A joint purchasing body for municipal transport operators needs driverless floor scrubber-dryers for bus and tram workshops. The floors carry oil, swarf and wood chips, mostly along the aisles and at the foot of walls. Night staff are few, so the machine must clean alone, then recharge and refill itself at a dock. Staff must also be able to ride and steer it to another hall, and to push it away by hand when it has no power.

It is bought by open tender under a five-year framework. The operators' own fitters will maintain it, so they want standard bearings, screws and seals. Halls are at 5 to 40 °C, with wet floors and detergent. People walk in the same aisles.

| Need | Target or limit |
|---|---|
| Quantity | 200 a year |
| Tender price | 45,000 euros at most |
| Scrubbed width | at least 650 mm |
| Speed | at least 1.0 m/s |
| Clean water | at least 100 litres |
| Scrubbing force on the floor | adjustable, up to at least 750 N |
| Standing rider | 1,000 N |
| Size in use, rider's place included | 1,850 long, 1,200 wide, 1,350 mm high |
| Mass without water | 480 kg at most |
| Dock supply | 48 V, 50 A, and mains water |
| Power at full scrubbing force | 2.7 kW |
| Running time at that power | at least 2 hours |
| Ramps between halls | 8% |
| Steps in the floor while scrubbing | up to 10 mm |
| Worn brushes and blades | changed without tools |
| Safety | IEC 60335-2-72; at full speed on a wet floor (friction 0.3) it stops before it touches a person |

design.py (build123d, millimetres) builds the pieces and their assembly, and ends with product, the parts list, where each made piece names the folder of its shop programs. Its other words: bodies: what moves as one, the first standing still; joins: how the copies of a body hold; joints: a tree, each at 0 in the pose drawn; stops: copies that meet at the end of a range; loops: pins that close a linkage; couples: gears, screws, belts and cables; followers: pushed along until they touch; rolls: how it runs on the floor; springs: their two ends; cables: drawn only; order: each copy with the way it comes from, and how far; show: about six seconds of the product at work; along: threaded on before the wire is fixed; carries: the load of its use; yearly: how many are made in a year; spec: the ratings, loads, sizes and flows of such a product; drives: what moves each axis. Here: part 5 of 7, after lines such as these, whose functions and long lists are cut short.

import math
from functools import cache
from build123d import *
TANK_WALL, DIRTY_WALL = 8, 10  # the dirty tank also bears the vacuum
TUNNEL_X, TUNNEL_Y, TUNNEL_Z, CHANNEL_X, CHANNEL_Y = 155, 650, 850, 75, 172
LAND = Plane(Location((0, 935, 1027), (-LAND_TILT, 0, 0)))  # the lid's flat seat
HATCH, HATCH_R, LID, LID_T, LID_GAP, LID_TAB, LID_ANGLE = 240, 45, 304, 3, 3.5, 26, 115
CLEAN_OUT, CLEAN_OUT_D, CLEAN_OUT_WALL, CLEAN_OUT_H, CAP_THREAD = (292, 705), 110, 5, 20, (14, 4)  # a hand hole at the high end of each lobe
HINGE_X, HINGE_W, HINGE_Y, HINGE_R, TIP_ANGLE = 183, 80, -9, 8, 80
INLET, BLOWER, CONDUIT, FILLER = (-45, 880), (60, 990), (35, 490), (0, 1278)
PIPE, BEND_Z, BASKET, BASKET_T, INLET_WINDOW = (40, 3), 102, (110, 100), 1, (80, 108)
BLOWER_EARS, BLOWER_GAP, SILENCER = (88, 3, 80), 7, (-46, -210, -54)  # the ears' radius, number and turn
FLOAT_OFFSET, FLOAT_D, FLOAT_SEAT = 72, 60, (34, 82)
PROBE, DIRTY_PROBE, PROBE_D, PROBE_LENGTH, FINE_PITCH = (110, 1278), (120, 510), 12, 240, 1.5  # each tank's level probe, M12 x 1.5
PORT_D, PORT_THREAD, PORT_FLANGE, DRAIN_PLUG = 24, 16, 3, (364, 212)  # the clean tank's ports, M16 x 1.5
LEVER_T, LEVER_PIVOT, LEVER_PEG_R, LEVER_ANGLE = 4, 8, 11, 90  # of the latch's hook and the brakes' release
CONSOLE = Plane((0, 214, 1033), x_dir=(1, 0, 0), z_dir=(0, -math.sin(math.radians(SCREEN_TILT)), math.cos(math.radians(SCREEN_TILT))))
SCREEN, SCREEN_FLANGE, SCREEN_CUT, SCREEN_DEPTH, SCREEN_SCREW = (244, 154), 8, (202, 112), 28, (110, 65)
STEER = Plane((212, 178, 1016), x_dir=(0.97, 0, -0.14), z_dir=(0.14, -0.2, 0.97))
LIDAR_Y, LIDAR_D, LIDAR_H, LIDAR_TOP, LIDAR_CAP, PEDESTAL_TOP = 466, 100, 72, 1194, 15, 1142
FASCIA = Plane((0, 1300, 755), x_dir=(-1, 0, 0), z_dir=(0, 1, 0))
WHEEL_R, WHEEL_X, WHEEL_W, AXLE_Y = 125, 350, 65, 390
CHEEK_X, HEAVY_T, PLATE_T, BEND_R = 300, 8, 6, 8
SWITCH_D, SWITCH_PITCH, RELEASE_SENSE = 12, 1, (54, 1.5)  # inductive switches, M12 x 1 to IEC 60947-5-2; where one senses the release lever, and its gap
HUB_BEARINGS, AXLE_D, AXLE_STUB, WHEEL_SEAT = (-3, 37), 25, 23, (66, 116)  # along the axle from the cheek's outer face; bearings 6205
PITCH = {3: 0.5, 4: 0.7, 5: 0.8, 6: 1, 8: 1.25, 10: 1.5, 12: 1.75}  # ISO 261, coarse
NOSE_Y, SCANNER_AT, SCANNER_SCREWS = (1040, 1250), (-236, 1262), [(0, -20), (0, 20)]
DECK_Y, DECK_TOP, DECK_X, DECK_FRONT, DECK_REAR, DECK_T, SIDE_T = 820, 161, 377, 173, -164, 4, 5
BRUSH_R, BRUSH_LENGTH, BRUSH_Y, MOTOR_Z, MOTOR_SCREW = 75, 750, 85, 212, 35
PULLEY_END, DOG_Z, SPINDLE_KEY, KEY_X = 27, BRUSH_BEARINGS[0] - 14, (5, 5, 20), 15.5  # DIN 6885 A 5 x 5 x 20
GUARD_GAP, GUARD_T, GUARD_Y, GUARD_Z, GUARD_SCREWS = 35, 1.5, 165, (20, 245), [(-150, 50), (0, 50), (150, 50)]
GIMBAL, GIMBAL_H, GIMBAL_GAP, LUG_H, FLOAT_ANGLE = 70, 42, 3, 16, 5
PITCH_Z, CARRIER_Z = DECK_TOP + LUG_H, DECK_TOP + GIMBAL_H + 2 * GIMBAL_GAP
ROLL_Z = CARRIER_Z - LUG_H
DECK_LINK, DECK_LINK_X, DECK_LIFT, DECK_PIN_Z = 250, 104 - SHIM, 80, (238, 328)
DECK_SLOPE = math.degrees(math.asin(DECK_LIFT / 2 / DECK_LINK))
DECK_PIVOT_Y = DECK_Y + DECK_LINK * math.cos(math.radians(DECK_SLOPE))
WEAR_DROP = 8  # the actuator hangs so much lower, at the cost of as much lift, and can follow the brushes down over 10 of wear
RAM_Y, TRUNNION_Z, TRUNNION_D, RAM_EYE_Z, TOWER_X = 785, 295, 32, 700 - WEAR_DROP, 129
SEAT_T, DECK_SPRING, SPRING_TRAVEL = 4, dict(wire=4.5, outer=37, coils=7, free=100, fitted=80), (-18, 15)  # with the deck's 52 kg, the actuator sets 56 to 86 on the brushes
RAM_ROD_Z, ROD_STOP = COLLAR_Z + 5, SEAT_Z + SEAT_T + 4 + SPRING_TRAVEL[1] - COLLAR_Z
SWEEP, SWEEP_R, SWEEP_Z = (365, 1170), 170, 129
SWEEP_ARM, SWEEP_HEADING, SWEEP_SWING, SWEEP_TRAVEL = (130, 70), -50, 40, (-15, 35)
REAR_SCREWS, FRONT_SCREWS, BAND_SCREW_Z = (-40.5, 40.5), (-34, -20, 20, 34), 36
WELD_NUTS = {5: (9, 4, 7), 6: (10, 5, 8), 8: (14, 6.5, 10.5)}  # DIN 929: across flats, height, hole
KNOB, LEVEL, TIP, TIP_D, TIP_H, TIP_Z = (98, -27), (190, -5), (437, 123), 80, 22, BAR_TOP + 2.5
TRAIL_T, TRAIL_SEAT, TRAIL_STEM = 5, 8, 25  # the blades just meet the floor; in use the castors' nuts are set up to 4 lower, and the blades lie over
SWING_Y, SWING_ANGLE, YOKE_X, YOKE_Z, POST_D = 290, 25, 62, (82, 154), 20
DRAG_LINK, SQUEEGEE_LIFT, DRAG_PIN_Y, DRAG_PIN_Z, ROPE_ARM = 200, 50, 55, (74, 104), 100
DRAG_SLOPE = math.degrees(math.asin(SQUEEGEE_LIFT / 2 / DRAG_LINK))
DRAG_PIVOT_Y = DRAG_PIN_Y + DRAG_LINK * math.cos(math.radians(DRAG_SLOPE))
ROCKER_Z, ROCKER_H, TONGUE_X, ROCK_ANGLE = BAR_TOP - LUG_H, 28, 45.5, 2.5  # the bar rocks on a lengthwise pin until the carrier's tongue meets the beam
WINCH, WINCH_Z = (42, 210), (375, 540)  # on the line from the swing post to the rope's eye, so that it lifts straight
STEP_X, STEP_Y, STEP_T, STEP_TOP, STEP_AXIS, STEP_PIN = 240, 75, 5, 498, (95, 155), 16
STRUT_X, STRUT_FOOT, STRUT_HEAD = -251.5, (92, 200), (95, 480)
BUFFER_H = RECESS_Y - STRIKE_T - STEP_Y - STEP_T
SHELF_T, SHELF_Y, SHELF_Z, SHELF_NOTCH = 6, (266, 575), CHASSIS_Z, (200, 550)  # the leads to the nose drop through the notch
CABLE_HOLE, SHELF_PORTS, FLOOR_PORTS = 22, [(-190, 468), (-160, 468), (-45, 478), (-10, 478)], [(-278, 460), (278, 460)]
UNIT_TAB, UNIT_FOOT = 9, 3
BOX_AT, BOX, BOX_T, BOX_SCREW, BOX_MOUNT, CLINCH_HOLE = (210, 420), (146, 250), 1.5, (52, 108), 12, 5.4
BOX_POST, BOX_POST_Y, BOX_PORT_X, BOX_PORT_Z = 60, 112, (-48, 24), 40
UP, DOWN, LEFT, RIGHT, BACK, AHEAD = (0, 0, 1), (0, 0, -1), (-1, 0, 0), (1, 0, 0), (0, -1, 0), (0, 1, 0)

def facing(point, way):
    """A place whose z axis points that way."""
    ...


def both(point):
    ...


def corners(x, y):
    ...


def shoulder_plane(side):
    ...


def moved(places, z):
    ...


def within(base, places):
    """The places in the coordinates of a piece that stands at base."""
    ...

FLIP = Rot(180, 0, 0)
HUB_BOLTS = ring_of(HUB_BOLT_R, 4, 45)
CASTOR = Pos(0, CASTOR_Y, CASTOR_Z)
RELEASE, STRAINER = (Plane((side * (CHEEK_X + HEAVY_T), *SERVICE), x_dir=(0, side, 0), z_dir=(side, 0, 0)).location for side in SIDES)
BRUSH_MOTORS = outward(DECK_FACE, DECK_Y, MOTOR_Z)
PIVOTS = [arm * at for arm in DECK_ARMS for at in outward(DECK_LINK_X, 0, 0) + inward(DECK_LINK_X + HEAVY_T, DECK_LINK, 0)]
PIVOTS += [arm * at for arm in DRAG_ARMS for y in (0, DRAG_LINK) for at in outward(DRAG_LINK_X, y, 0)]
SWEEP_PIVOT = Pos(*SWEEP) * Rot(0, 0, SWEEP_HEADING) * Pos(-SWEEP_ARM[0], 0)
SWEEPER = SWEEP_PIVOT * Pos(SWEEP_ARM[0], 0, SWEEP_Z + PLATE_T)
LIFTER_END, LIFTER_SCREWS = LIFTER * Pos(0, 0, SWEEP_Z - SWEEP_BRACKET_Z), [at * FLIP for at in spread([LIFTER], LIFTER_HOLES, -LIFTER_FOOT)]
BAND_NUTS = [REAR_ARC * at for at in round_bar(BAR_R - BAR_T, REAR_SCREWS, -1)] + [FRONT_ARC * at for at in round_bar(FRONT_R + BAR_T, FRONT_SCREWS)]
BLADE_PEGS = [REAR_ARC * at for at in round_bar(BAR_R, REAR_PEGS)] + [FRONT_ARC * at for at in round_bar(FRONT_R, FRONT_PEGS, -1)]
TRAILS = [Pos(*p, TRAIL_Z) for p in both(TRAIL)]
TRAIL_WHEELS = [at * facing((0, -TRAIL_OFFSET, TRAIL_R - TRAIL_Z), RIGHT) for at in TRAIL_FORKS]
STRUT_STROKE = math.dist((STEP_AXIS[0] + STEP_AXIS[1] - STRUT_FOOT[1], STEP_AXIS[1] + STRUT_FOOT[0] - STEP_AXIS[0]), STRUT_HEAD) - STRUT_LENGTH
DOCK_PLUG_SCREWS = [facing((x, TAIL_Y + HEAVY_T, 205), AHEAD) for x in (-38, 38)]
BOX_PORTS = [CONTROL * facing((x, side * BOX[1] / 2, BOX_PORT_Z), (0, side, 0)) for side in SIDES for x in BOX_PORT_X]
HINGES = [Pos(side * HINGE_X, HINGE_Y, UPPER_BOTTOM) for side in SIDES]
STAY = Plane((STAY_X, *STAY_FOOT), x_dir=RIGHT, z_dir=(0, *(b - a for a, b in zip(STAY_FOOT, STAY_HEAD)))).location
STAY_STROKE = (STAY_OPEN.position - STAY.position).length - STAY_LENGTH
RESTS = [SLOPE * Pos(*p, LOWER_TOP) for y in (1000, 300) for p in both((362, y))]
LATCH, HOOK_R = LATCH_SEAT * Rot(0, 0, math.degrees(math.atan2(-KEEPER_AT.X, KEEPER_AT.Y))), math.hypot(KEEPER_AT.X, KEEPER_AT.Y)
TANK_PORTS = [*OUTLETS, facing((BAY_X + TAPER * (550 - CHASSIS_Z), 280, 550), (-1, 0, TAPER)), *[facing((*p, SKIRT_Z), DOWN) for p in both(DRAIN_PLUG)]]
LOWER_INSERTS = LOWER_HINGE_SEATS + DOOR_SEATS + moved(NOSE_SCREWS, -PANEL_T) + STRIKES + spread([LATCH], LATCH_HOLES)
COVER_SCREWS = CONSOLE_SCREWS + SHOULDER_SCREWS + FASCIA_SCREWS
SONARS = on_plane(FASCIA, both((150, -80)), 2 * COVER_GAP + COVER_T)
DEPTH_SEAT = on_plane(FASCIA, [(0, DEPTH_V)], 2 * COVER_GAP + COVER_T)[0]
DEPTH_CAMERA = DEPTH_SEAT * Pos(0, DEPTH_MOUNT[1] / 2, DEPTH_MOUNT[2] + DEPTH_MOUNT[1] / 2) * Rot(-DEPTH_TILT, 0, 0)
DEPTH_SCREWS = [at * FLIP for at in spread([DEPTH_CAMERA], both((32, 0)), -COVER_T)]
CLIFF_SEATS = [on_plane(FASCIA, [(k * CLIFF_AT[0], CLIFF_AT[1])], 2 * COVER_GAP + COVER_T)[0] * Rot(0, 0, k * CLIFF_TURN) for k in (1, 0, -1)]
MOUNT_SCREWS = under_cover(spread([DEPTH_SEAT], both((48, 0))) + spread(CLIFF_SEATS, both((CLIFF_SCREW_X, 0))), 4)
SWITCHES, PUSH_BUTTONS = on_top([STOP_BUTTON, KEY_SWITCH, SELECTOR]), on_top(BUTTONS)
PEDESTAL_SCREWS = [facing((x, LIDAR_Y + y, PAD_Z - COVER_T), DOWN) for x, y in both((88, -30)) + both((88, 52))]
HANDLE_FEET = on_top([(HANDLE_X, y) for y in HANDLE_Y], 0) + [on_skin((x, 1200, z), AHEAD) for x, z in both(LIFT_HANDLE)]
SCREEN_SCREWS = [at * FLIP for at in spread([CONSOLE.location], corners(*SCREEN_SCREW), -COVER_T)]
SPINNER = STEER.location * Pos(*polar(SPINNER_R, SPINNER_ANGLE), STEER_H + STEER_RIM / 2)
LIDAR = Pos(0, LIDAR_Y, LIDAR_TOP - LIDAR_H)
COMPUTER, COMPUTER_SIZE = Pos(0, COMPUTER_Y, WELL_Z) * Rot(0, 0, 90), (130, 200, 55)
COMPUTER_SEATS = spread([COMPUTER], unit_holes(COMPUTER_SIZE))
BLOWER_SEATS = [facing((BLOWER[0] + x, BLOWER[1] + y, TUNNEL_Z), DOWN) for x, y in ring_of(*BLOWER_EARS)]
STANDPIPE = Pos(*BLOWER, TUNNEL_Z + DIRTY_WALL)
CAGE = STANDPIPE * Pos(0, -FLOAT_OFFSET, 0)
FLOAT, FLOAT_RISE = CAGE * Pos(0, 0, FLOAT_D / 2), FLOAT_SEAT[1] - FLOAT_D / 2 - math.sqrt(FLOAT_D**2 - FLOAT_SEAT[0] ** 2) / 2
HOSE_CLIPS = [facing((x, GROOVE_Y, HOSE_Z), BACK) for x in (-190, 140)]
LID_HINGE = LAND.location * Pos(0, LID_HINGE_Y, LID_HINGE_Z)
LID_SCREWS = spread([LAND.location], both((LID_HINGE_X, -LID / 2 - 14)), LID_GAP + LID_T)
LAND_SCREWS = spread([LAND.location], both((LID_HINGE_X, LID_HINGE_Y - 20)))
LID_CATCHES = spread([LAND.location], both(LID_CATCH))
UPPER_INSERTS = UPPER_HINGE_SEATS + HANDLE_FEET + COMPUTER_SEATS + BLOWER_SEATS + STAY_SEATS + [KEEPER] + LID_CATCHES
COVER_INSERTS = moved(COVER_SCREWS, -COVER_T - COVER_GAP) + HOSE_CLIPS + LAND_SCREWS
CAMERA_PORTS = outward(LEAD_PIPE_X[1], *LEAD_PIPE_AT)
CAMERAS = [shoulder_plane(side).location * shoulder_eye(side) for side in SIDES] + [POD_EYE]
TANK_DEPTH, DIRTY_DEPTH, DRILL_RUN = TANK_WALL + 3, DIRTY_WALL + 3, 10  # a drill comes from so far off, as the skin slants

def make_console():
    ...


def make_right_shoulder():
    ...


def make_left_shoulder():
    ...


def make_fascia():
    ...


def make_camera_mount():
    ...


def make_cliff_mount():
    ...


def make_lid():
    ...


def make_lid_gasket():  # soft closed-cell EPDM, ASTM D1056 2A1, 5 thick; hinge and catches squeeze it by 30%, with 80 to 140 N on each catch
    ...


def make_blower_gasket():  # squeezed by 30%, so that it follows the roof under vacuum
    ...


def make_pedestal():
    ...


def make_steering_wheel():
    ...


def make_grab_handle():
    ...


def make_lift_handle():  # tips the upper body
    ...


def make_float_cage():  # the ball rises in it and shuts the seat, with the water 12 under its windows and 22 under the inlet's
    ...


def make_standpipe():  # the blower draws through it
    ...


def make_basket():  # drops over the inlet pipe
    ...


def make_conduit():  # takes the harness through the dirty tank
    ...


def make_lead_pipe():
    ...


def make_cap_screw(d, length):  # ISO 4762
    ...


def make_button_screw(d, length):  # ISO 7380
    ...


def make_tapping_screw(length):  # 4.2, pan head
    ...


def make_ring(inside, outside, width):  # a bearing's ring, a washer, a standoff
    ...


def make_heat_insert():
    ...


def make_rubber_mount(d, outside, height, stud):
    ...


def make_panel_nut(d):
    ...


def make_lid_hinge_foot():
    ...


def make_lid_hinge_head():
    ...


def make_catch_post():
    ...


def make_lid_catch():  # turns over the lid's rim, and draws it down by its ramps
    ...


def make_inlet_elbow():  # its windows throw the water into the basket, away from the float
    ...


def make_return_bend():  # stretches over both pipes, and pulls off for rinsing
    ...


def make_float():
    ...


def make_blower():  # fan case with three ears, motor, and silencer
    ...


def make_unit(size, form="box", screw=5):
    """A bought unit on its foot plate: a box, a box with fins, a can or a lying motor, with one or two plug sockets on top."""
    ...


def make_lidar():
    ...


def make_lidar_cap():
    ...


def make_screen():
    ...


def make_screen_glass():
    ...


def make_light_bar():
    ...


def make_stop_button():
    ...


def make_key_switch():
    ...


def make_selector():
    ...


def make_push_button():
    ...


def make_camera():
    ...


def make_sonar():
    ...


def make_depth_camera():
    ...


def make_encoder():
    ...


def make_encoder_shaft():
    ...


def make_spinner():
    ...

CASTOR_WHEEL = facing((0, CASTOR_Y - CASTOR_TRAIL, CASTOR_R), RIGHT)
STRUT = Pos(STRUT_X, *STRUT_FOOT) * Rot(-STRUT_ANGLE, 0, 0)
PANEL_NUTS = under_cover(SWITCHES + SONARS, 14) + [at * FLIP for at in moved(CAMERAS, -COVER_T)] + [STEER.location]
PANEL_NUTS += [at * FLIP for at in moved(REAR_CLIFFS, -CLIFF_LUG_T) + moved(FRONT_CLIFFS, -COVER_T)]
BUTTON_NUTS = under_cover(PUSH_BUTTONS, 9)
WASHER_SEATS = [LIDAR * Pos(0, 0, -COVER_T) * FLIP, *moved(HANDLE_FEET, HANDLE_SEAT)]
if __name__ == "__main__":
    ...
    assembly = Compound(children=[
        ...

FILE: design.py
        *[at * make_button_screw(4, 8) for at in moved(HOSE_CLIPS, 1.5)],  # Clip screw
        *[at * make_lead_pipe() for at in CAMERA_PORTS],  # Lead pipe
        Pos(*CONDUIT, TUNNEL_Z - 6) * make_conduit(),  # Conduit-1
        Pos(*INLET, TUNNEL_Z) * make_inlet_elbow(),  # Inlet elbow-1
        Pos(*INLET, TUNNEL_Z + DIRTY_WALL) * make_basket(),  # Basket-1
        STANDPIPE * make_standpipe(),  # Standpipe-1
        STANDPIPE * Pos(0, -FLOAT_OFFSET / 2, BEND_Z) * make_return_bend(),  # Return bend-1
        CAGE * make_float_cage(),  # Float cage-1
        FLOAT * make_float(),  # Float ball-1
        *[at * make_rubber_mount(6, 20, 20, 10) for at in BLOWER_SEATS],  # Blower mount

        Pos(*BLOWER, TUNNEL_Z - BLOWER_GAP) * make_blower_gasket(),  # Blower gasket-1
        Pos(*BLOWER, TUNNEL_Z) * make_blower(),  # Blower-1
        *[at * make_cap_screw(6, 10) for at in moved(BLOWER_SEATS, 23)],  # Blower screw
        LAND.offset(LID_GAP).location * make_lid(),  # Lid-1
        LAND.offset(LID_GAP - 5).location * make_lid_gasket(),  # Lid gasket-1
        LID_HINGE * make_lid_hinge_foot(),  # Lid hinge foot-1
        LID_HINGE * make_lid_hinge_head(),  # Lid hinge head-1
        *[at * make_button_screw(3, 6) for at in LID_SCREWS],  # Lid screw
        *[at * make_button_screw(4, 10) for at in moved(LAND_SCREWS, 3)],  # Lid hinge screw
        *[at * make_catch_post() for at in LID_CATCHES],  # Catch post
        *[at * make_lid_catch() for at in moved(LID_CATCHES, LID_GAP + LID_T)],  # Lid catch
        COMPUTER * make_unit(COMPUTER_SIZE, "fins", 6),  # Computer-1
        *[at * make_button_screw(6, 12) for at in moved(COMPUTER_SEATS, UNIT_FOOT)],  # Computer screw
        CONSOLE.location * make_console(),  # Console-1
        CONSOLE.location * make_light_bar(),  # Light bar-1
        CONSOLE.location * make_screen(),  # Screen-1
        CONSOLE.location * make_screen_glass(),  # Screen glass-1
        *[at * make_button_screw(4, 8) for at in SCREEN_SCREWS],  # Screen screw
        SWITCHES[0] * make_stop_button(),  # Stop button-1
        SWITCHES[1] * make_key_switch(),  # Key switch-1
        SWITCHES[2] * make_selector(),  # Direction switch-1
        *[at * make_push_button() for at in PUSH_BUTTONS],  # Push button
        *[at * make_panel_nut(12) for at in BUTTON_NUTS],  # Button nut
        *[at * make_panel_nut(22) for at in PANEL_NUTS],  # Panel nut
        STEER.location * make_encoder(),  # Steering encoder-1
        STEER.location * make_encoder_shaft(),  # Steering shaft-1
        STEER.location * make_steering_wheel(),  # Steering wheel-1
        STEER.offset(22).location * make_ring(5.3, 20, 1),  # Steering washer-1
        STEER.offset(23).location * make_button_screw(5, 12),  # Steering screw-1
        SPINNER * make_heat_insert(),  # Spinner insert-1
        SPINNER * make_spinner(),  # Spinner-1
        LIDAR * make_pedestal(),  # Pedestal-1
        *[at * make_tapping_screw(13) for at in PEDESTAL_SCREWS],  # Pedestal screw
        LIDAR * make_lidar(),  # Lidar-1
        LIDAR * Pos(0, 0, LIDAR_H - LIDAR_CAP) * make_lidar_cap(),  # Lidar cap-1
        *[at * make_ring(6.4, 12, 1.6) for at in WASHER_SEATS],  # Washer
        WASHER_SEATS[0] * Pos(0, 0, 1.6) * make_cap_screw(6, 12),  # Lidar screw-1
        shoulder_plane(-1).location * make_left_shoulder(),  # Left shoulder-1
        shoulder_plane(1).location * make_right_shoulder(),  # Right shoulder-1
        *[at * make_camera() for at in CAMERAS],  # Camera
        FASCIA.location * make_fascia(),  # Fascia-1
        *[at * make_sonar() for at in SONARS],  # Sonar
        DEPTH_SEAT * make_camera_mount(),  # Camera mount-1
        *[at * make_cliff_mount() for at in CLIFF_SEATS],  # Cliff mount
        *[at * make_tapping_screw(13) for at in MOUNT_SCREWS],  # Mount screw
        DEPTH_CAMERA * make_depth_camera(),  # Depth camera-1
        *[at * make_button_screw(4, 8) for at in DEPTH_SCREWS],  # Depth camera screw
        *[at * make_button_screw(4, 10) for at in moved(COVER_SCREWS, 0.02)],  # Cover screw
        HANDLE_FEET[0] * make_grab_handle(),  # Grab handle-1
        HANDLE_FEET[2] * make_lift_handle(),  # Lift handle-1
        *[at * make_cap_screw(6, 20) for at in moved(WASHER_SEATS[1:], 1.6)],  # Handle screw
    ])


# ---------------------------------------------------------------- the product: pieces
def each(name, *numbers):
    return [f"{name}-{n}" for n in numbers]


def first(name, count):
    return each(name, *range(1, count + 1))


def nth(n, *names):
    return [f"{name}-{n}" for name in names]


def spot(place):
    return [round(v, 3) for v in place.position]


def way(place, axis="z_dir", sense=1):
    return [round(sense * v, 4) for v in getattr(Plane(place), axis)]


def made(material, finish, *names, **words):
    return {name: {"folder": name.lower().replace(" ", "_"), "material": material, "finish": finish, **words} for name in names}


def unit(name, finish, material, grams, threads=(), **words):
    return {"bought": name, "finish": finish, "material": material, "grams": grams, **({"threads": threads} if threads else {}), **words}


def tapped(places, d, depth, male=False, pitch=None):
    """Threads that run down the z axis of each place."""
    return [{"male": male, "d": d, "pitch": pitch or PITCH[d], "from": spot(at), "to": spot(at * Pos(0, 0, -depth))} for at in places]


def stud(d, length, z=0):
    return tapped([Pos(0, 0, z)], d, length, True)


def locking(d, length, grams):
    return unit(f"button screw ISO 7380 M{d} x {length} with locking patch", "stainless steel", "stainless steel", grams, stud(d, length))


def weld_nut(d, grams):
    high = WELD_NUTS[d][1]
    return unit(f"weld nut DIN 929 M{d}", "stainless steel", "stainless steel 304", grams, tapped([Pos(0, 0, high)], d, high + 0.7))


def spacer_unit(length, d=5):
    return unit(f"hexagon spacer M{d} x {length}, male and female, with locking patch", "stainless steel", "stainless steel", 13, stud(d, SIDE_T) + tapped([Pos(0, 0, length)], d, 12))


def knurled(d, length, grams):
    return unit(f"knurled screw DIN 653 M{d} x {length}", "stainless steel", "stainless steel", grams, stud(d, length))


def barrel(d, depth=18):
    return tapped([Pos()], d, depth, True, 1)


def from_below(points, z=0):
    return [facing((*p, z), DOWN) for p in points]


STEEL, STAINLESS, TURNING, ALUMINIUM = "mild steel S235", "stainless steel 304", "stainless steel 303", "aluminium 6061-T6"
BLACK, WHITE, ORANGE, RED, GREY = "#17181b", "#e2dfd6", "#e8622a", "#b22a3c", "#8b8e92"
BLACK_PLASTIC, BLACK_PAINT, DARK_PAINT = f"{BLACK} plastic", f"{BLACK} paint", "#3a3d42 paint"
WHEEL_UNIT = "brushless geared motor 48 V 600 W, planetary reducer 30:1, hollow shaft, with spring brake and encoder"
BRUSH_UNIT = "brushless motor 48 V 900 W 1900 rpm with Hall sensors"
RAM_UNIT = "linear actuator 24 V 2500 N 100 mm, self-locking, with end switches and potentiometer"
WINCH_UNIT = "linear actuator 24 V 750 N 50 mm, self-locking, with end switches"
LIFTER_UNIT = "linear actuator 24 V 200 N 50 mm, self-locking, with end switches and potentiometer"
SWEEP_UNIT, CASTOR_UNIT, TRAIL_UNIT = "geared motor 24 V 60 W 120 rpm", "heavy swivel castor 160 mm, 350 kg", "stem castor 50 mm, stainless"
STRUT_UNIT, LID_UNIT = "traction gas spring 300 N", "stainless friction hinge 100 mm, 2 N m, with stop"
STAY_UNIT = "gas spring 10/22, 600 N, 340 mm stroke, with end damping"
LATCH_UNIT, RELEASE_UNIT = "stainless swing latch with friction pivot, holds 2 kN", "brake release lever with detent and two Bowden cables"
CATCH_UNIT = "stainless turn catch with ramped wing and friction pivot, stud M6"
ENCODER_UNIT, SCREEN_UNIT, LIDAR_UNIT = "panel encoder 24 V with friction shaft", "touch screen 10 inch 24 V 12 W", "3D lidar 24 V 12 W"

PIECES = {
    **made("HDPE", BLACK_PLASTIC, "Clean tank", "Conduit", "Standpipe", "Lead pipe", "Well post", "Rear hatch post", "Front hatch post"),
    **made("HDPE", f"{WHITE} plastic", "Dirty tank"),
    **made("ABS", f"{WHITE} plastic", "Console", "Left shoulder", "Right shoulder", "Lid", "Pedestal"),
    **made("ABS", BLACK_PLASTIC, "Fascia"),
    **made("PA12", f"{WHITE} paint", "Steering wheel"),
    **made("PA12", "#c9ccd0 paint", "Grab handle", "Lift handle"),
    **made("PA12", BLACK_PAINT, "Rear pod", "Dock hood"),
    **made("PA12", BLACK_PLASTIC, "Nozzle", "Camera mount", "Cliff mount"),
    **made("structural steel S355", BLACK_PAINT, "Cross tube", "Rail", "Outrigger", "Peg", "Sweeper pin"),
    **made(STAINLESS, BLACK_PAINT, "Swing post", "Sweeper post"),
    **made(STEEL, BLACK_PAINT, "Cheek", "Base plate", "Battery floor", "Tail plate", "Step lug", "Nose bracket", "Scanner bracket", "Tower post", "Tower top", "Lug"),
    **made(STEEL, BLACK_PAINT, "Cliff lug", "Winch post", "Shelf", "Exhaust pipe", "Stay post", "Stay bracket", "Strut bracket", "Door bracket", "Side door", "Nose skirt"),
    **made(STEEL, BLACK_PAINT, "Deck carrier", "Deck link", "Deck tie", "Drag link", "Drag tie", "Yoke", "Yoke sleeve", "Carrier plate", "Carrier ear", "Rocker beam"),
    **made(STEEL, BLACK_PAINT, "Sweeper bracket", "Sweeper arm", "Sweeper sleeve"),
    **made(STEEL, "#20242c paint", "Footboard", "Heel block", "Pedal plate"),
    **made(STAINLESS, "stainless steel", "Deck housing", "Left deck side", "Right deck side", "Idler plate", "Deck lug", "Spray pipe", "Belt guard", "Skirt strip", "Debris tray", "Tray end", "Basket"),
    **made(STAINLESS, "stainless steel", "Bar top", "Bar end", "Blade peg", "Rear wall", "Front wall", "Rear band", "Front band", "Trail bracket", "Wheel washer", "Yoke washer", "End washer"),
    **made(TURNING, "stainless steel", "Link pin", "Gimbal pin", "Actuator pin", "Step pin", "Roller pin", "Trunnion", "Push rod", "Drive spindle", "Idler spindle"),
    **made(TURNING, "stainless steel", "Axle sleeve", "Spindle sleeve", "Tank bush"),
    **made("steel C45", "blackened steel", "Axle"),
    **made("free-cutting steel 11SMnPb30", "zinc steel", "Axle housing"),
    **made(ALUMINIUM, "aluminium", "Cartridge"),
    **made("brass C360", "brass", "Gimbal block"),
    **made("aluminium 5052-H32", "aluminium", "Control box", "Box lid"),
    **made("acetal (POM)", "white plastic", "Link bush", "Yoke bush", "Spring seat", "Float cage"),
    **made("acetal (POM)", f"{ORANGE} plastic", "Tip roller"),
    **made("rubber NBR", f"{RED} rubber", "Rear blade", "Front blade"),
    **made("rubber NBR", "black rubber", "Deck skirt", "Tread"),
    **made("foam", "black foam", "Lid gasket", "Blower gasket"),
    **made("spring steel", "zinc steel", "Deck spring"),
    **made(STAINLESS, "stainless steel", "Centring spring", "Sweeper spring"),
    **made("FR4", "green plastic", "Control board"),
    **{name: {"bought": size} for size, names in {
        "BEARING 6205": ("Axle bearing inner", "Axle bearing outer"), "BEARING 6003": ("Brush bearing inner", "Brush bearing outer"),
        "ISO4762 M10x35": ("Hub screw",), "ISO4762 M10x25": ("Castor bolt",), "ISO4762 M8x20": ("Tank bolt",), "ISO4762 M8x12": ("Battery screw",),
        "ISO4762 M6x20": ("Handle screw",), "ISO4762 M6x16": ("Strut bolt",), "ISO4762 M6x12": ("Lidar screw",), "ISO4762 M6x10": ("Blower screw",), "ISO4762 M5x16": ("Dock plug screw",),
        "ISO4762 M5x12": ("Sweeper screw", "Nozzle screw", "Scanner screw", "Service screw"), "ISO4762 M5x8": ("Unit screw", "Box screw"), "ISO4762 M3x8": ("Board screw",),
        "ISO7380 M6x16": ("Bracket screw",), "ISO7380 M6x12": ("Panel screw", "Latch screw", "Computer screw"), "ISO7380 M6x10": ("Actuator screw",),
        "ISO7380 M5x8": ("Pedal screw",), "ISO7380 M4x10": ("Cover screw", "Pod screw", "Lid hinge screw"),
        "ISO7380 M4x8": ("Depth camera screw", "Screen screw", "Clip screw", "Relay screw", "Box lid screw"), "ISO7380 M3x6": ("Lid screw",),
        "ISO10642 M6x16": ("Hinge foot screw", "Hinge head screw"), "TAPPING 4.2x19": ("Dock hood screw",), "TAPPING 4.2x13": ("Pedestal screw", "Mount screw"),
        "ISO7040 M10": ("Castor nut", "Lifting nut"), "ISO7040 M8": ("Trail nut",), "ISO7040 M6": ("Roller nut",), "ISO4032 M6": ("Gas spring nut",), "ISO4035 M8": ("Setting nut",),
        "ISO7089 M6": ("Washer",), "ISO7089 M12": ("Roller washer",), "CLINCH M4": ("Clinch nut",), "STANDOFF M3x10": ("Standoff",), "INSERT M6x10": ("Spinner insert",),
        "DIN6799 9": ("Pin clip",), "DIN6799 12": ("Step clip",), "ISO2338 8x70": ("Drive dog",), "ISO2338 8x80": ("Hinge pin",),
    }.items() for name in names},
    "Wheel screw": locking(10, 20, 18),
    "Yoke screw": locking(8, 16, 9),
    "Buffer screw": locking(8, 16, 9),
    "Motor screw": locking(6, 16, 4.5),
    "End screw": locking(6, 12, 4),
    "Skirt screw": locking(5, 12, 2.5),
    "Steering screw": unit("button screw ISO 7380 M5 x 12, black, with locking patch", "blackened steel", "steel", 2.5, stud(5, 12)),
    "Cartridge screw": locking(5, 10, 2.2),
    "Skirt nut": weld_nut(5, 1.7),
    "Band nut": weld_nut(6, 2.4),
    "Knob nut": weld_nut(8, 6),
    "Axle key": unit("parallel key DIN 6885 A 8 x 7 x 45", "steel", "steel", 19),
    "Spindle key": unit("parallel key DIN 6885 A 5 x 5 x 20", "steel", "steel", 4),
    "Axle nut": unit("self-locking shaft nut KM5, M25 x 1.5", "steel", "steel", 28, tapped([Pos(0, 0, 7)], AXLE_D, 7, pitch=1.5)),
    "Axle seal": unit("shaft seal 32 x 52 x 7", "black rubber", "rubber NBR", 14),
    "Link shim": unit("three shim rings DIN 988 12 x 18 x 0.5", "stainless steel", "stainless steel", 1.7),
    "Lifting washer": unit("heavy washer DIN 7349 10.5 x 25 x 4", "stainless steel", "stainless steel", 13),
    "Tank washer": unit("washer DIN 440 R 9 x 28 x 3", "stainless steel", "stainless steel", 13),
    "Buffer washer": unit("nylon washer DIN 9021 8.4 x 24 x 2", BLACK_PLASTIC, "PA6", 1),
    "Steering washer": unit("fender washer 5.3 x 20 x 1", "blackened steel", "steel", 2.3),
    "Idler screw": knurled(5, 10, 11),
    "Guard screw": knurled(5, 16, 12),
    "Door screw": unit("knurled knob 26 mm with stud M6 x 10", BLACK_PLASTIC, "PA6", 12, stud(6, 10)),
    "Tray screw": knurled(6, 12, 20),
    "Band screw": knurled(6, 16, 21),
    "Keeper screw": unit("knurled screw DIN 464 M6 x 16", "stainless steel", "stainless steel", 29, stud(6, 16)),
    "Band latch": unit("weld-on toggle latch with threaded bail, 8 mm of take-up, holds 1 kN", "stainless steel", "stainless steel 304", 40),
    "Gas spring screw": unit("shoulder screw ISO 7379 8 x 16, M6, with locking patch", "stainless steel", "stainless steel", 14, stud(6, 11)),
    "Guard spacer": spacer_unit(GUARD_GAP),
    "Short spacer": spacer_unit(GUARD_GAP - SIDE_T),
    "Box post": spacer_unit(BOX_POST, 4),
    "Cover insert": unit("flanged, tapered spin-weld boss with blind moulded-in brass nut M4", BLACK_PLASTIC, "HDPE", 2.5, tapped([Pos()], 4, 8)),
    "Small insert": unit("flanged, tapered spin-weld boss with blind moulded-in brass nut M6", BLACK_PLASTIC, "HDPE", 8, tapped([Pos()], 6, 12)),
    "Large insert": unit("flanged, tapered spin-weld boss with blind moulded-in brass nut M8", BLACK_PLASTIC, "HDPE", 17, tapped([Pos()], 8, 16)),
    "Panel nut": unit("panel nut M22 x 1", BLACK_PLASTIC, "PA6", 2, tapped([Pos(0, 0, 4)], 22, 4, pitch=1)),
    "Button nut": unit("panel nut M12 x 1", "nickel", "brass", 3, tapped([Pos(0, 0, 4)], 12, 4, pitch=1)),
    "Star knob": unit("star knob 63 mm with stud M8 x 20", f"{ORANGE} plastic", "PA6", 62, stud(8, 20)),
    "Spinner": unit("revolving ball knob 32 mm, M6", "chrome", "PA6", 35, stud(6, 9)),
    "Bubble level": unit("round bubble level 32 mm", "#7fae72 plastic", "acrylic", 4),
    "Magnetic buffer": unit("rubber-coated magnet 25 x 29, M8, holds 40 N", "black rubber", "rubber", 55, tapped([Pos(0, 0, BUFFER_H)], 8, 12.8)),
    "Strike": unit("steel strike disc 27 x 3 with stud M6", "zinc steel", "steel", 15, stud(6, 10)),
    "Box mount": unit("rubber mount 15 x 12, M5", "black rubber", "rubber", 7, stud(5, SHELF_T) + tapped([Pos(0, 0, BOX_MOUNT)], 5, 8)),
    "Blower mount": unit("rubber mount 20 x 20, M6", "black rubber", "rubber", 18, stud(6, 10) + tapped([Pos(0, 0, 20)], 6, 9.6)),
    "Tank rest": unit("push-in rubber buffer 28 mm", "black rubber", "rubber", 4),
    "Grommet": unit("cable grommet 32 mm for 1.5 mm sheet", "black rubber", "rubber", 4),
    "Shelf grommet": unit("cable grommet 22 mm for 6 mm plate", "black rubber", "rubber", 3),
    "Floor grommet": unit("cable grommet 22 mm for 10 mm plate", "black rubber", "rubber", 4),
    "Tail grommet": unit("cable grommet 22 mm for 8 mm plate", "black rubber", "rubber", 3),
    "Wheel motor": unit(WHEEL_UNIT, DARK_PAINT, "aluminium", 9500, tapped([Pos(*p, -HEAVY_T) for p in HUB_BOLTS], 10, 16)),
    "Wheel motor output": unit(WHEEL_UNIT, "steel", "steel", 290),
    "Brake release": unit(RELEASE_UNIT, "zinc steel", "steel", 170),
    "Release lever": unit(RELEASE_UNIT, f"{ORANGE} paint", "steel", 60),
    "Wheel": unit("drive wheel 250 x 65, polyurethane tyre on cast iron, keyed bore 25", "#6d7074 rubber", "cast iron", 9000),
    "Castor plate": unit(CASTOR_UNIT, "zinc steel", "steel", 1150),
    "Castor fork": unit(CASTOR_UNIT, "zinc steel", "steel", 1150),
    "Castor wheel": unit(CASTOR_UNIT, "#6d7074 rubber", "cast iron", 3200),
    "Trail stem": unit(TRAIL_UNIT, "stainless steel", "stainless steel", 46, stud(8, TRAIL_STEM, TRAIL_STEM)),
    "Trail fork": unit(TRAIL_UNIT, "stainless steel", "stainless steel", 65),
    "Trail wheel": unit(TRAIL_UNIT, f"{GREY} rubber", "PA6", 35),
    "Brush": unit("roller brush 150 x 750, polypropylene bristles", "#c8c4b4 plastic", "PP", 4200),
    "Brush motor": unit(BRUSH_UNIT, DARK_PAINT, "aluminium", 5200, tapped([Pos(*p, -SIDE_T) for p in corners(MOTOR_SCREW, MOTOR_SCREW)], 6, 14)),
    "Brush motor shaft": unit(BRUSH_UNIT, "steel", "steel", 110, tapped([Pos(0, 0, PULLEY_END - 0.5)], 6, 13.5)),
    "Motor pulley": unit("flanged toothed pulley 5MGT-25, 22 teeth, keyed bore 14", "steel", "steel", 135),
    "Brush pulley": unit("toothed pulley 5MGT-25, 66 teeth, keyed bore 17", "steel", "steel", 770),
    "Belt": unit("toothed belt GT3 550-5MGT-25", "black rubber", "rubber", 56),
    "Deck actuator": unit(RAM_UNIT, GREY + " paint", "aluminium", 1700),
    "Deck actuator rod": unit(RAM_UNIT, "stainless steel", "stainless steel", 350, tapped(from_below([(0, 0)]), 12, 22)),
    "Squeegee actuator": unit(WINCH_UNIT, GREY + " paint", "aluminium", 950),
    "Squeegee actuator rod": unit(WINCH_UNIT, "stainless steel", "stainless steel", 140),
    "Sweeper actuator": unit(LIFTER_UNIT, GREY + " paint", "aluminium", 420),
    "Sweeper actuator rod": unit(LIFTER_UNIT, "stainless steel", "stainless steel", 70, tapped(from_below([(0, 0)]), 6, 14)),
    "Sweeper motor": unit(SWEEP_UNIT, DARK_PAINT, "aluminium", 1800, tapped(from_below(corners(18, 18)), 5, 10)),
    "Sweeper shaft": unit(SWEEP_UNIT, "steel", "steel", 90, tapped(from_below([(0, 0)], -39.5), 6, 13.5)),
    "Side brush": unit("side brush 340 mm, polypropylene bristles", BLACK_PLASTIC, "PP", 900),
    "Sweeper knob": unit("knurled knob 40 mm with 26 mm neck and stud M6 x 16, with locking patch", f"{ORANGE} plastic", "PA6", 34, stud(6, 16)),
    "Gas spring": unit(STRUT_UNIT, BLACK_PAINT, "steel", 200),
    "Gas spring rod": unit(STRUT_UNIT, "chrome", "steel", 70),
    "Stay": unit(STAY_UNIT, BLACK_PAINT, "steel", 420),
    "Stay rod": unit(STAY_UNIT, "chrome", "steel", 270),
    "Hinge foot": unit("outer leaf of a stainless loose-pin flush hinge 80 mm", "stainless steel", "stainless steel", 400),
    "Hinge head": unit("inner leaf of a stainless loose-pin flush hinge 80 mm", "stainless steel", "stainless steel", 240),
    "Latch": unit(LATCH_UNIT, "stainless steel", "stainless steel", 80),
    "Latch hook": unit(LATCH_UNIT, "stainless steel", "stainless steel", 90),
    "Latch keeper": unit("latch keeper with stud M6", "stainless steel", "stainless steel", 20, stud(6, 10)),
    "Lid hinge foot": unit(LID_UNIT, "stainless steel", "stainless steel", 90),
    "Lid hinge head": unit(LID_UNIT, "stainless steel", "stainless steel", 85, tapped(within(LID_HINGE, moved(LID_SCREWS, -LID_T)), 3, 3.2)),
    "Catch post": unit(CATCH_UNIT, "stainless steel", "stainless steel", 14, stud(6, 10)),
    "Lid catch": unit(CATCH_UNIT, "stainless steel", "stainless steel", 26),
    "Cleanout neck": unit("weld-in threaded neck 110 mm", BLACK_PLASTIC, "HDPE", 70, tapped([FLIP], CLEAN_OUT_D, CAP_THREAD[0], True, CAP_THREAD[1])),
    "Cleanout cap": unit("screw cap 110 mm with EPDM seal", BLACK_PLASTIC, "PP", 75, tapped([Pos()], CLEAN_OUT_D, CAP_THREAD[0], False, CAP_THREAD[1])),
    "Drain hose": unit("drain hose 44 mm with cuffs and cap strap", "black rubber", "rubber NBR", 750),
    "Drain clamp": unit("stepless ear clamp 58 mm", BLACK_PAINT, "stainless steel", 13),
    "Drain cap": unit("ribbed drain hose plug 44 mm", "black rubber", "rubber NBR", 60),
    "Hose clip": unit("hose clip 58 mm", "stainless steel", "stainless steel", 24, flexible=True),
    "Drain elbow": unit("weld-in floor elbow 44 mm, barbed", BLACK_PLASTIC, "HDPE", 40),
    "Inlet elbow": unit("weld-in elbow 40 mm with standpipe and baffle", BLACK_PLASTIC, "HDPE", 70),
    "Return bend": unit("rubber return bend for 40 mm pipe", "black rubber", "rubber NBR", 80),
    "Tank port": unit("spin-weld port M16 x 1.5", BLACK_PLASTIC, "HDPE", 5, tapped([Pos(0, 0, PORT_FLANGE)], PORT_THREAD, PORT_FLANGE + TANK_DEPTH, pitch=FINE_PITCH)),
    "Tank barb": unit("hose barb 12 mm, M16 x 1.5, with seal", BLACK_PLASTIC, "PP", 7, tapped([Pos()], PORT_THREAD, 10, True, FINE_PITCH)),
    "Drain plug": unit("drain plug M16 x 1.5 with seal", BLACK_PLASTIC, "PP", 5, tapped([Pos()], PORT_THREAD, 10, True, FINE_PITCH)),
    "Spray inlet": unit("weld-on hose barb 12 mm", "stainless steel", "stainless steel 304", 22),
    "Filler": unit("weld-in angled filler neck 50 mm with vented cap", "#2f62b8 plastic", "HDPE", 85),
    "Float ball": unit("hollow float ball 60 mm, 30 g", f"{ORANGE} plastic", "PP", 30),
    "Blower": unit("brushless bypass blower 48 V 500 W with driver and silencer", DARK_PAINT, "aluminium", 3200),
    "Pump": unit("diaphragm pump 24 V 40 W 4 l/min", BLACK_PLASTIC, "PP", 900),
    "Water valve": unit("solenoid valve 24 V 8 W", BLACK_PLASTIC, "PA6", 180),
    "Strainer": unit("water strainer 80 mesh with shut-off cock", BLACK_PLASTIC, "PP", 160),
    "Bumper": unit("self-adhesive foam safety bumper 75 x 60 with opening contact", "black rubber", "foam", 1800),
    "Battery": unit("LiFePO4 battery 48 V 75 Ah with protection and thermistors", "#2c4a78 paint", "steel", 37500),
    "Main fuse": unit("fuse block 100 A with minus bar and branch fuses of 63, 15 and 1 A", BLACK_PLASTIC, "PA6", 220),
    "Drive fuses": unit("fuse block 48 V with minus bar and branch fuses of 63, 63 and 20 A", BLACK_PLASTIC, "PA6", 160),
    "Key relay": unit("power relay 48 V 30 A, coil 48 V", BLACK_PLASTIC, "PA6", 90),
    "Contactor": unit("contactor 48 V 100 A with mirror contact, coil 24 V", BLACK_PLASTIC, "PA6", 430),
    "Precharge resistor": unit("aluminium-housed resistor 22 ohm 50 W", "aluminium", "aluminium", 60),
    "Traction driver": unit("two-channel motor driver 48 V 2 x 35 A with safe torque off, safe brake outputs and encoder outputs, CAN", "aluminium", "aluminium", 1500),
    "Brush driver": unit("two-channel motor driver 48 V 2 x 40 A with safe torque off, CAN", "aluminium", "aluminium", 1400),
    "Converter": unit("converter 48 V to 24 V 20 A", "aluminium", "aluminium", 900),
    "Safety relay": unit("configurable safety controller 24 V, ten two-channel inputs, speed monitor for two encoders, six safe outputs", "#e0b820 plastic", "PA6", 300),
    "Pedal": unit("sealed hold-to-run foot pedal 24 V with two contacts and speed signal", "black rubber", "PA6", 150),
    "Board switch": unit("inductive safety switch 24 V, M12 x 1, 44 long", "stainless steel", "stainless steel", 30, tapped([Pos()], SWITCH_D, HEAVY_T, True, SWITCH_PITCH)),
    "Release switch": unit("inductive safety switch 24 V, M12 x 1, 46 long", "stainless steel", "stainless steel", 30, tapped([Pos()], SWITCH_D, HEAVY_T, True, SWITCH_PITCH)),
    "Computer": unit("fanless navigation computer 24 V 45 W with radio and inertial sensor", "aluminium", "aluminium", 2100),
    "Dock plug": unit("docking block with charging contacts 48 V 50 A, blocking diode and self-closing fill coupling", BLACK_PLASTIC, "PA6", 260, tapped([facing((at.position.X, 0, 0), AHEAD) for at in DOCK_PLUG_SCREWS], 5, 11)),
    "Level probe": unit("level probe 24 V 1 W, CAN, M12 x 1.5", BLACK_PLASTIC, "PP", 60, tapped([Pos()], PROBE_D, TANK_WALL, True, FINE_PITCH)),
    "Scanner": unit("safety laser scanner 24 V 4 W, protective range 3 m, with switched fields, two safe outputs and CAN", BLACK_PLASTIC, "aluminium", 800, tapped([Pos(*p) for p in SCANNER_SCREWS], 5, 9)),
    "Cliff sensor": unit("time-of-flight floor sensor 22 mm 24 V 1 W, range 2 m, with two safe outputs for series wiring", BLACK_PLASTIC, "PA6", 25, barrel(22)),
    "Lidar": unit(LIDAR_UNIT, "#1d3b38 plastic", "aluminium", 680, tapped(from_below([(0, 0)]), 6, 10)),
    "Lidar cap": unit(LIDAR_UNIT, "#d5d7da paint", "aluminium", 150),
    "Screen": unit(SCREEN_UNIT, BLACK_PLASTIC, "PC-ABS", 900, tapped(from_below(corners(*SCREEN_SCREW)), 4, 6)),
    "Screen glass": unit(SCREEN_UNIT, "#b9c2d4 plastic", "glass", 67),
    "Light bar": unit("flexible LED light bar 24 V 6 W", "#b8ccff plastic", "PVC", 40),
    "Stop button": unit("emergency stop button 22 mm, two opening contacts", "#d4242c plastic", "PA6", 60, barrel(22)),
    "Key switch": unit("key switch 22 mm 48 V 1 A with key", "#e2452c plastic", "PA6", 55, barrel(22)),
    "Direction switch": unit("selector switch 22 mm 24 V, two poles", BLACK_PLASTIC, "PA6", 30, barrel(22)),
    "Push button": unit("push button 12 mm 24 V", "#4a4d52 plastic", "PA6", 8, barrel(12)),
    "Camera": unit("panel camera 22 mm 5 V 1 W", BLACK_PLASTIC, "PC", 22, barrel(22)),
    "Sonar": unit("ultrasonic sensor 22 mm 24 V 1 W", BLACK_PLASTIC, "PA6", 25, barrel(22)),
    "Depth camera": unit("depth camera 5 V 3 W", "#4a4d52 paint", "aluminium", 90, tapped(from_below(both((32, 0))), 4, 8)),
    "Steering encoder": unit(ENCODER_UNIT, "aluminium", "aluminium", 110, tapped([Pos(0, 0, 7)], 22, 10, True, 1)),
    "Steering shaft": unit(ENCODER_UNIT, "stainless steel", "stainless steel", 30, tapped([Pos(0, 0, 17.5)], 5, 9.5)),
}


# ---------------------------------------------------------------- the product: bodies and joints
def wheel_parts(n):
    return nth(n, "Axle", "Axle sleeve", "Axle nut", "Wheel motor output", "Wheel", "Wheel washer", "Wheel screw") + each("Axle bearing inner", 2 * n - 1, 2 * n) + each("Axle key", 2 * n - 1, 2 * n)


def brush_parts(n):
    ends = [copy for k in (n, n + 2) for copy in nth(k, "Spindle sleeve", "Drive dog", "End washer", "End screw") + each("Brush bearing inner", 2 * k - 1, 2 * k)]
    return nth(n, "Brush", "Drive spindle", "Idler spindle", "Spindle key", "Brush pulley") + ends


def link_parts(kind, n, pivot):
    return each(f"{kind} link", 2 * n - 1, 2 * n) + [f"{kind} tie-{n}"] + each("Link bush", *range(pivot, pivot + 4))


def pins(*numbers):
    return each("Link pin", *numbers) + each("Pin clip", *numbers) + each("Link shim", *numbers, *[n + len(PIVOTS) for n in numbers])


def all_of(counts):
    return [copy for name, count in counts.items() for copy in first(name, count)]


LOW_INSERTS, ALL_INSERTS = len(LOWER_INSERTS), len(LOWER_INSERTS + UPPER_INSERTS)
BODIES = {
    "frame": ["Base plate-1"],
    "left wheel": wheel_parts(1),
    "right wheel": wheel_parts(2),
    "castor fork": ["Castor fork-1"],
    "castor wheel": ["Castor wheel-1"],
    "lower deck links": link_parts("Deck", 1, 1),
    "upper deck links": link_parts("Deck", 2, 5),
    "deck carrier": ["Deck carrier-1", "Lug-3", "Lug-4", "Gimbal pin-2", "Pin clip-18", *pins(1, 2, 5, 6)],
    "gimbal": ["Gimbal block-1"],
    "deck": ["Deck housing-1", "Left deck side-1", "Right deck side-1", "Spray pipe-1", "Spray inlet-1", "Debris tray-1", "Gimbal pin-1", "Pin clip-17"]
    + all_of(dict.fromkeys(("Idler plate", "Short spacer", "Deck lug", "Brush motor", "Belt", "Belt guard", "Deck skirt", "Skirt strip", "Tray end", "Tray screw"), 2))
    + all_of({"Cartridge": 4, "Brush bearing outer": 8, "Cartridge screw": 16, "Motor screw": 8, "Idler screw": 4, "Guard spacer": 4, "Skirt nut": 4, "Skirt screw": 4, "Guard screw": 6}),
    "rear brush": brush_parts(1),
    "front brush": brush_parts(2),
    "left rotor": nth(1, "Brush motor shaft", "Motor pulley") + nth(5, "End washer", "End screw"),
    "right rotor": nth(2, "Brush motor shaft", "Motor pulley") + nth(6, "End washer", "End screw"),
    "deck actuator": ["Deck actuator-1"],
    "push rod": nth(1, "Deck actuator rod", "Push rod", "Lifting washer", "Lifting nut", "Deck spring"),
    "trunnion": nth(1, "Trunnion", "Spring seat"),
    "sweeper arm": nth(1, "Sweeper arm", "Sweeper sleeve", "Sweeper motor") + ["Peg-6", *each("Yoke bush", 3, 4), *first("Sweeper screw", 4)],
    "lifter rod": ["Sweeper actuator rod-1", "End washer-8", "End screw-7"],
    "side brush": nth(1, "Sweeper shaft", "Side brush", "Sweeper knob") + ["End washer-7"],
    "yoke": ["Yoke-1", "Yoke sleeve-1", "Peg-4", "Peg-5", *first("Yoke bush", 2), *pins(11, 12, 15, 16)],
    "lower drag links": link_parts("Drag", 1, 9),
    "upper drag links": link_parts("Drag", 2, 13),
    "rocker": ["Rocker beam-1", *first("Carrier ear", 2), *each("Link bush", 17, 18), *pins(9, 10, 13, 14)],
    "squeegee": nth(1, "Carrier plate", "Bar top", "Rear wall", "Front wall", "Rear blade", "Front blade", "Rear band", "Front band", "Band latch", "Nozzle") + ["Lug-5", "Lug-6", "Actuator pin-2", "Pin clip-20"]
    + all_of({"Band screw": len(FRONT_SCREWS), "Keeper screw": 2, "Band nut": len(BAND_NUTS), "Blade peg": len(BLADE_PEGS), "Bar end": 2, "Knob nut": 2, "Setting nut": 2})
    + all_of(dict.fromkeys(("Star knob", "Bubble level", "Nozzle screw", "Roller washer", "Roller pin", "Roller nut", "Trail bracket", "Trail stem", "Trail nut"), 2)),
    **{f"{side} {name.lower()}": [f"{name}-{n}"] for n, side in enumerate(("left", "right"), 1) for name in ("Tip roller", "Trail fork", "Trail wheel")},
    "winch rod": ["Squeegee actuator rod-1"],
    "footboard": nth(1, "Footboard", "Tread", "Pedal plate", "Pedal", "Gas spring screw", "Gas spring nut") + all_of(dict.fromkeys(("Heel block", "Magnetic buffer", "Buffer washer", "Buffer screw", "Pedal screw"), 2)),
    "gas spring": ["Gas spring-1"],
    "gas spring rod": ["Gas spring rod-1"],
    "stay": ["Stay-1"],
    "stay rod": ["Stay rod-1"],
    "upper body": nth(1, "Dirty tank", "Drain elbow", "Drain hose", "Drain cap", "Conduit", "Inlet elbow", "Basket", "Standpipe", "Return bend", "Float cage", "Blower gasket", "Blower", "Lid hinge foot")
    + nth(1, "Computer", "Console", "Light bar", "Screen", "Screen glass", "Stop button", "Key switch", "Direction switch", "Steering encoder", "Pedestal", "Lidar", "Lidar cap", "Lidar screw")
    + nth(1, "Left shoulder", "Right shoulder", "Fascia", "Camera mount", "Depth camera", "Grab handle", "Lift handle", "Drain clamp", "Stay bracket", "Latch keeper")
    + all_of(dict.fromkeys(("Hinge head", "Hose clip", "Clip screw", "Lid hinge screw", "Camera", "Sonar", "Depth camera screw", "Lead pipe"), 2))
    + all_of(dict.fromkeys(("Rear hatch post", "Front hatch post", "Cleanout neck", "Cleanout cap", "Catch post"), 2))
    + all_of(dict.fromkeys(("Blower mount", "Blower screw", "Bracket screw", "Cliff mount"), 3))
    + all_of(dict.fromkeys(("Handle screw", "Computer screw", "Screen screw", "Push button", "Button nut", "Pedestal screw", "Well post"), 4))
    + all_of({"Washer": 5, "Hinge head screw": 6, "Cover screw": len(COVER_SCREWS), "Panel nut": 7}) + ["Panel nut-9", "Gas spring screw-3", "Level probe-2"]
    + first("Mount screw", len(MOUNT_SCREWS)) + each("Cliff sensor", 3, 4, 5) + each("Panel nut", 12, 13, 14)
    + each("Small insert", *range(LOW_INSERTS + 1, ALL_INSERTS + 1)) + each("Cover insert", *range(3, 3 + len(COVER_INSERTS))),
    "latch": ["Latch hook-1"],
    "release lever": ["Release lever-1"],
    "float": ["Float ball-1"],
    "lid": ["Lid-1", "Lid gasket-1", "Lid hinge head-1", *first("Lid screw", 2)],
    "left catch": ["Lid catch-1"],
    "right catch": ["Lid catch-2"],
    "steering wheel": nth(1, "Steering shaft", "Steering wheel", "Steering washer", "Steering screw", "Spinner insert", "Spinner"),
}


def joined(how, piece, *others):
    return [[other, piece, how] for other in others]


JOINS = [
    *[join for n in (1, 2) for join in joined("weld", f"Cheek-{n}", "Base plate-1", "Shelf-1", "Cross tube-1", "Cross tube-2", "Tail plate-1")],  # MAG fillet welds
    *[join for n in (1, 2) for join in joined("weld", f"Rail-{n}", "Cross tube-2", f"Outrigger-{n}", "Nose bracket-1", f"Tower post-{n}", "Battery floor-1")],
    *joined("weld", "Tail plate-1", *first("Step lug", 4), *first("Cliff lug", 2)),
    *joined("weld", "Base plate-1", "Swing post-1", *first("Peg", 3)),  # the stainless post with 309L wire
    *joined("weld", "Tower top-1", *first("Tower post", 2), *first("Lug", 2)),
    *joined("weld", "Sweeper bracket-1", "Rail-2", "Outrigger-2", "Sweeper post-1", *first("Sweeper pin", 3)),
    *joined("weld", "Sweeper arm-1", "Sweeper sleeve-1", "Peg-6"),
    *joined("weld", "Cross tube-1", "Winch post-1", "Stay post-1", "Exhaust pipe-1"),
    *joined("weld", "Rail-1", "Scanner bracket-1"),
    *joined("weld", "Deck carrier-1", "Lug-3", "Lug-4"),
    *[join for kind in ("Deck", "Drag") for n in (1, 2) for join in joined("weld", f"{kind} tie-{n}", *each(f"{kind} link", 2 * n - 1, 2 * n))],
    *joined("weld", "Yoke-1", "Yoke sleeve-1", "Peg-4", "Peg-5"),
    *joined("weld", "Rocker beam-1", *first("Carrier ear", 2)),
    *joined("weld", "Carrier plate-1", "Lug-5", "Lug-6"),
    *joined("weld", "Footboard-1", "Pedal plate-1", *first("Heel block", 2)),
    *joined("weld", "Deck housing-1", "Left deck side-1", "Right deck side-1", *first("Deck lug", 2), "Spray inlet-1"),  # TIG welds
    *joined("weld", "Spray pipe-1", "Left deck side-1", "Right deck side-1"),
    *joined("weld", "Debris tray-1", *first("Tray end", 2)),
    *[join for n in (1, 2) for join in joined("weld", f"Belt guard-{n}", *each("Skirt nut", 2 * n - 1, 2 * n))],
    *joined("weld", "Bar top-1", "Rear wall-1", "Front wall-1", *first("Trail bracket", 2), *first("Bar end", 2), *first("Knob nut", 2)),
    *joined("weld", "Rear wall-1", *first("Band nut", 2), *first("Blade peg", 4)),
    *joined("weld", "Front wall-1", *each("Band nut", 3, 4, 5, 6), *each("Blade peg", 5, 6)),
    *joined("weld", "Rear band-1", "Band latch-1"),
    *joined("weld", "Clean tank-1", "Filler-1", *first("Tank port", len(TANK_PORTS))),  # spin and hot-air welds
    *joined("weld", "Dirty tank-1", "Conduit-1", "Standpipe-1", "Inlet elbow-1", "Drain elbow-1", *first("Lead pipe", 2)),
    *joined("weld", "Dirty tank-1", *first("Well post", 4), *first("Rear hatch post", 2), *first("Front hatch post", 2), *first("Cleanout neck", 2)),
    *[join for n in (1, 2) for join in joined("press", f"Axle housing-{n}", f"Axle seal-{n}", *each("Axle bearing outer", 2 * n - 1, 2 * n))],
    *[join for n in (1, 2, 3, 4) for join in joined("press", f"Cartridge-{n}", *each("Brush bearing outer", 2 * n - 1, 2 * n))],
    *[[f"Drive dog-{n}", spindle, "press"] for n, spindle in enumerate(first("Drive spindle", 2) + first("Idler spindle", 2), 1)],
    *[[f"Link bush-{k + 1}", f"{'Deck' if k < 8 else 'Drag'} link-{k // 4 % 2 * 2 + k % 2 + 1}", "press"] for k in range(len(PIVOTS))],
    *joined("press", "Rocker beam-1", *each("Link bush", 17, 18)),
    *[[f"Hinge pin-{n}", f"Hinge foot-{n}", "press"] for n in (1, 2)],
    *joined("press", "Trunnion-1", "Spring seat-1"),
    *joined("press", "Yoke sleeve-1", *first("Yoke bush", 2)),
    *joined("press", "Sweeper sleeve-1", *each("Yoke bush", 3, 4)),
    # The threaded bosses are spin-welded in, and close the wall tight; a moulder with inserts in the mould would mould them in
    *joined("weld", "Clean tank-1", *first("Small insert", LOW_INSERTS), *first("Large insert", 4), *first("Cover insert", 2)),
    *joined("weld", "Dirty tank-1", *each("Small insert", *range(LOW_INSERTS + 1, ALL_INSERTS + 1)), *each("Cover insert", *range(3, 3 + len(COVER_INSERTS)))),
    *joined("press", "Steering wheel-1", "Spinner insert-1"),
    *joined("press", "Control box-1", *first("Standoff", 4), *first("Clinch nut", 4)),
    *joined("press", "Return bend-1", "Standpipe-1", "Float cage-1"),
    *joined("press", "Drain hose-1", "Drain elbow-1", "Drain cap-1"),
    *joined("clamp", "Drain hose-1", "Drain clamp-1", *first("Hose clip", 2)),
    *joined("snap", "Clean tank-1", *first("Tank rest", len(RESTS))),
    *joined("snap", "Control box-1", *first("Grommet", len(BOX_PORTS))),
    *joined("snap", "Shelf-1", *first("Shelf grommet", len(SHELF_PORTS))),
    *joined("snap", "Base plate-1", *first("Floor grommet", 2)),
    *joined("snap", "Tail plate-1", "Tail grommet-1"),
    *joined("rests", "Dirty tank-1", "Basket-1"),
    *joined("glue", "Footboard-1", "Tread-1"),
    *joined("glue", "Nose skirt-1", "Bumper-1"),
    *joined("glue", "Bar top-1", *first("Bubble level", 2)),

    *joined("glue", "Console-1", "Light bar-1"),
    *joined("glue", "Lid-1", "Lid gasket-1"),
    *joined("glue", "Blower-1", "Blower gasket-1"),
]


def joint(name, on, moves, at, axis, span=None, kind="hinge", **words):
    return {"name": name, "type": kind, "on": on, "moves": moves, "at": [round(v, 3) for v in at], "axis": list(axis), **({"range": list(span)} if span else {}), **words}


DECK_SWING = round(DECK_SLOPE + math.degrees(math.asin((DECK_LIFT / 2 - WEAR_DROP) / DECK_LINK)), 2)
DRAG_SWING = round(2 * DRAG_SLOPE, 2)
ROPE_PULL = ROPE_ARM * SQUEEGEE_LIFT / DRAG_LINK
ON_THE_NUT = {"deck spring": SPRING_TRAVEL[0]}  # the spring lets go, and the lifting nut takes the deck
FLOAT_RANGE, HALF_LIFTED = (-FLOAT_ANGLE, FLOAT_ANGLE), {**ON_THE_NUT, "deck lift": DECK_SLOPE}
ROCK_RANGE = (-ROCK_ANGLE, ROCK_ANGLE)
ALL_LIFTED = {**ON_THE_NUT, "deck lift": DECK_SWING, "squeegee lift": DRAG_SWING, "sweeper lift": SWEEP_TRAVEL[1]}
JOINTS = [
    joint("left wheel", "frame", "left wheel", (-WHEEL_X, AXLE_Y, WHEEL_R), LEFT),
    joint("right wheel", "frame", "right wheel", (WHEEL_X, AXLE_Y, WHEEL_R), LEFT),
    joint("castor swivel", "frame", "castor fork", CASTOR.position, UP),
    joint("castor wheel", "castor fork", "castor wheel", CASTOR_WHEEL.position, LEFT),
    joint("deck lift", "frame", "lower deck links", (0, DECK_PIVOT_Y, DECK_PIN_Z[0] + DECK_LIFT / 2), LEFT, (0, DECK_SWING), after=ON_THE_NUT),
    joint("upper deck pivot", "frame", "upper deck links", (0, DECK_PIVOT_Y, DECK_PIN_Z[1] + DECK_LIFT / 2), LEFT),
    joint("carrier pivot", "lower deck links", "deck carrier", (0, DECK_Y, DECK_PIN_Z[0]), RIGHT),
    joint("deck roll", "deck carrier", "gimbal", (0, DECK_Y, ROLL_Z), AHEAD, FLOAT_RANGE, after=HALF_LIFTED, holds_by="load"),
    joint("deck pitch", "gimbal", "deck", (0, DECK_Y, PITCH_Z), RIGHT, FLOAT_RANGE, after=HALF_LIFTED, holds_by="load"),
    joint("rear brush", "deck", "rear brush", (0, DECK_Y - BRUSH_Y, BRUSH_R), RIGHT),
    joint("front brush", "deck", "front brush", (0, DECK_Y + BRUSH_Y, BRUSH_R), LEFT),
    joint("left rotor", "deck", "left rotor", BRUSH_MOTORS[0].position, RIGHT),
    joint("right rotor", "deck", "right rotor", BRUSH_MOTORS[1].position, LEFT),
    joint("actuator eye", "frame", "deck actuator", (0, RAM_Y, RAM_EYE_Z), RIGHT),
    joint("deck actuator", "deck actuator", "push rod", (0, RAM_Y, RAM_ROD_Z), UP, (0, DECK_LIFT - WEAR_DROP - SPRING_TRAVEL[0]), "slide", after=ON_THE_NUT, holds_by=nth(1, "Deck actuator", "Deck actuator rod")),
    joint("deck spring", "push rod", "trunnion", (0, RAM_Y, TRUNNION_Z), UP, SPRING_TRAVEL, "slide", holds_by="load"),
    {**joint("sweeper arm", "frame", "sweeper arm", SWEEP_PIVOT.position + (0, 0, SWEEP_Z), UP, kind="turn-slide"), "range": {"slide": list(SWEEP_TRAVEL), "turn": [-SWEEP_SWING, 0]}},
    joint("sweeper lift", "frame", "lifter rod", LIFTER_END.position, UP, SWEEP_TRAVEL, "slide"),
    joint("side brush", "sweeper arm", "side brush", SWEEPER.position, UP),
    joint("squeegee swing", "frame", "yoke", (0, SWING_Y, YOKE_Z[1]), UP, (-SWING_ANGLE, SWING_ANGLE)),
    joint("squeegee lift", "yoke", "upper drag links", (0, DRAG_PIVOT_Y, DRAG_PIN_Z[1] + SQUEEGEE_LIFT / 2), LEFT, (0, DRAG_SWING)),
    joint("lower drag pivot", "yoke", "lower drag links", (0, DRAG_PIVOT_Y, DRAG_PIN_Z[0] + SQUEEGEE_LIFT / 2), LEFT),
    joint("squeegee pivot", "lower drag links", "rocker", (0, DRAG_PIN_Y, DRAG_PIN_Z[0]), RIGHT),
    joint("squeegee roll", "rocker", "squeegee", (0, DRAG_PIN_Y, ROCKER_Z), AHEAD, ROCK_RANGE, after={"squeegee lift": DRAG_SLOPE}, holds_by="load"),
    joint("squeegee actuator", "frame", "winch rod", (*WINCH, WINCH_Z[0]), UP, (0, ROPE_PULL), "slide"),
    *[joint(f"{side} tip roller", "squeegee", f"{side} tip roller", (*p, TIP_Z), UP) for side, p in zip(("left", "right"), both(TIP))],
    *[joint(f"{side} trail swivel", "squeegee", f"{side} trail fork", at.position, UP) for side, at in zip(("left", "right"), TRAILS)],
    *[joint(f"{side} trail wheel", f"{side} trail fork", f"{side} trail wheel", at.position, way(at, sense=-1)) for side, at in zip(("left", "right"), TRAIL_WHEELS)],
    joint("footboard", "frame", "footboard", (0, *STEP_AXIS), RIGHT, (0, 90), holds_by=["Magnetic buffer-1", "Strike-1"]),
    joint("gas spring eye", "frame", "gas spring", (STRUT_X, *STRUT_HEAD), RIGHT),
    joint("gas spring", "gas spring", "gas spring rod", (STRUT_X, *STRUT_FOOT), way(STRUT, sense=-1), (0, STRUT_STROKE), "slide"),
    joint("brake release", "frame", "release lever", RELEASE.position, way(RELEASE), (0, LEVER_ANGLE), holds_by=["Brake release-1", "Release lever-1"]),
    joint("latch", "frame", "latch", LATCH.position, way(LATCH), (0, LEVER_ANGLE), holds_by=["Latch-1", "Latch hook-1"]),
    # The upper body is tipped for service, drained; from half way the stay lifts it and holds it open
    joint("upper body", "frame", "upper body", HINGES[0].position, RIGHT, (0, TIP_ANGLE), after={"latch": LEVER_ANGLE}, holds_by="hand"),
    joint("stay eye", "frame", "stay rod", STAY.position, RIGHT),
    joint("stay", "stay rod", "stay", STAY.position, way(STAY), (0, STAY_STROKE), "slide"),
    joint("lid", "upper body", "lid", LID_HINGE.position, RIGHT, (0, LID_ANGLE), after={"left catch": 180, "right catch": 180}, holds_by=["Lid hinge foot-1", "Lid hinge head-1"]),
    *[joint(f"{side} catch", "upper body", f"{side} catch", at.position, way(at), holds_by=nth(n, "Catch post", "Lid catch")) for n, side, at in zip((1, 2), ("left", "right"), LID_CATCHES)],
    joint("float", "upper body", "float", FLOAT.position, UP, (0, FLOAT_RISE), "slide", holds_by="load"),
    joint("steering", "upper body", "steering wheel", STEER.origin, way(STEER.location), holds_by=["Steering encoder-1", "Steering shaft-1"]),
]
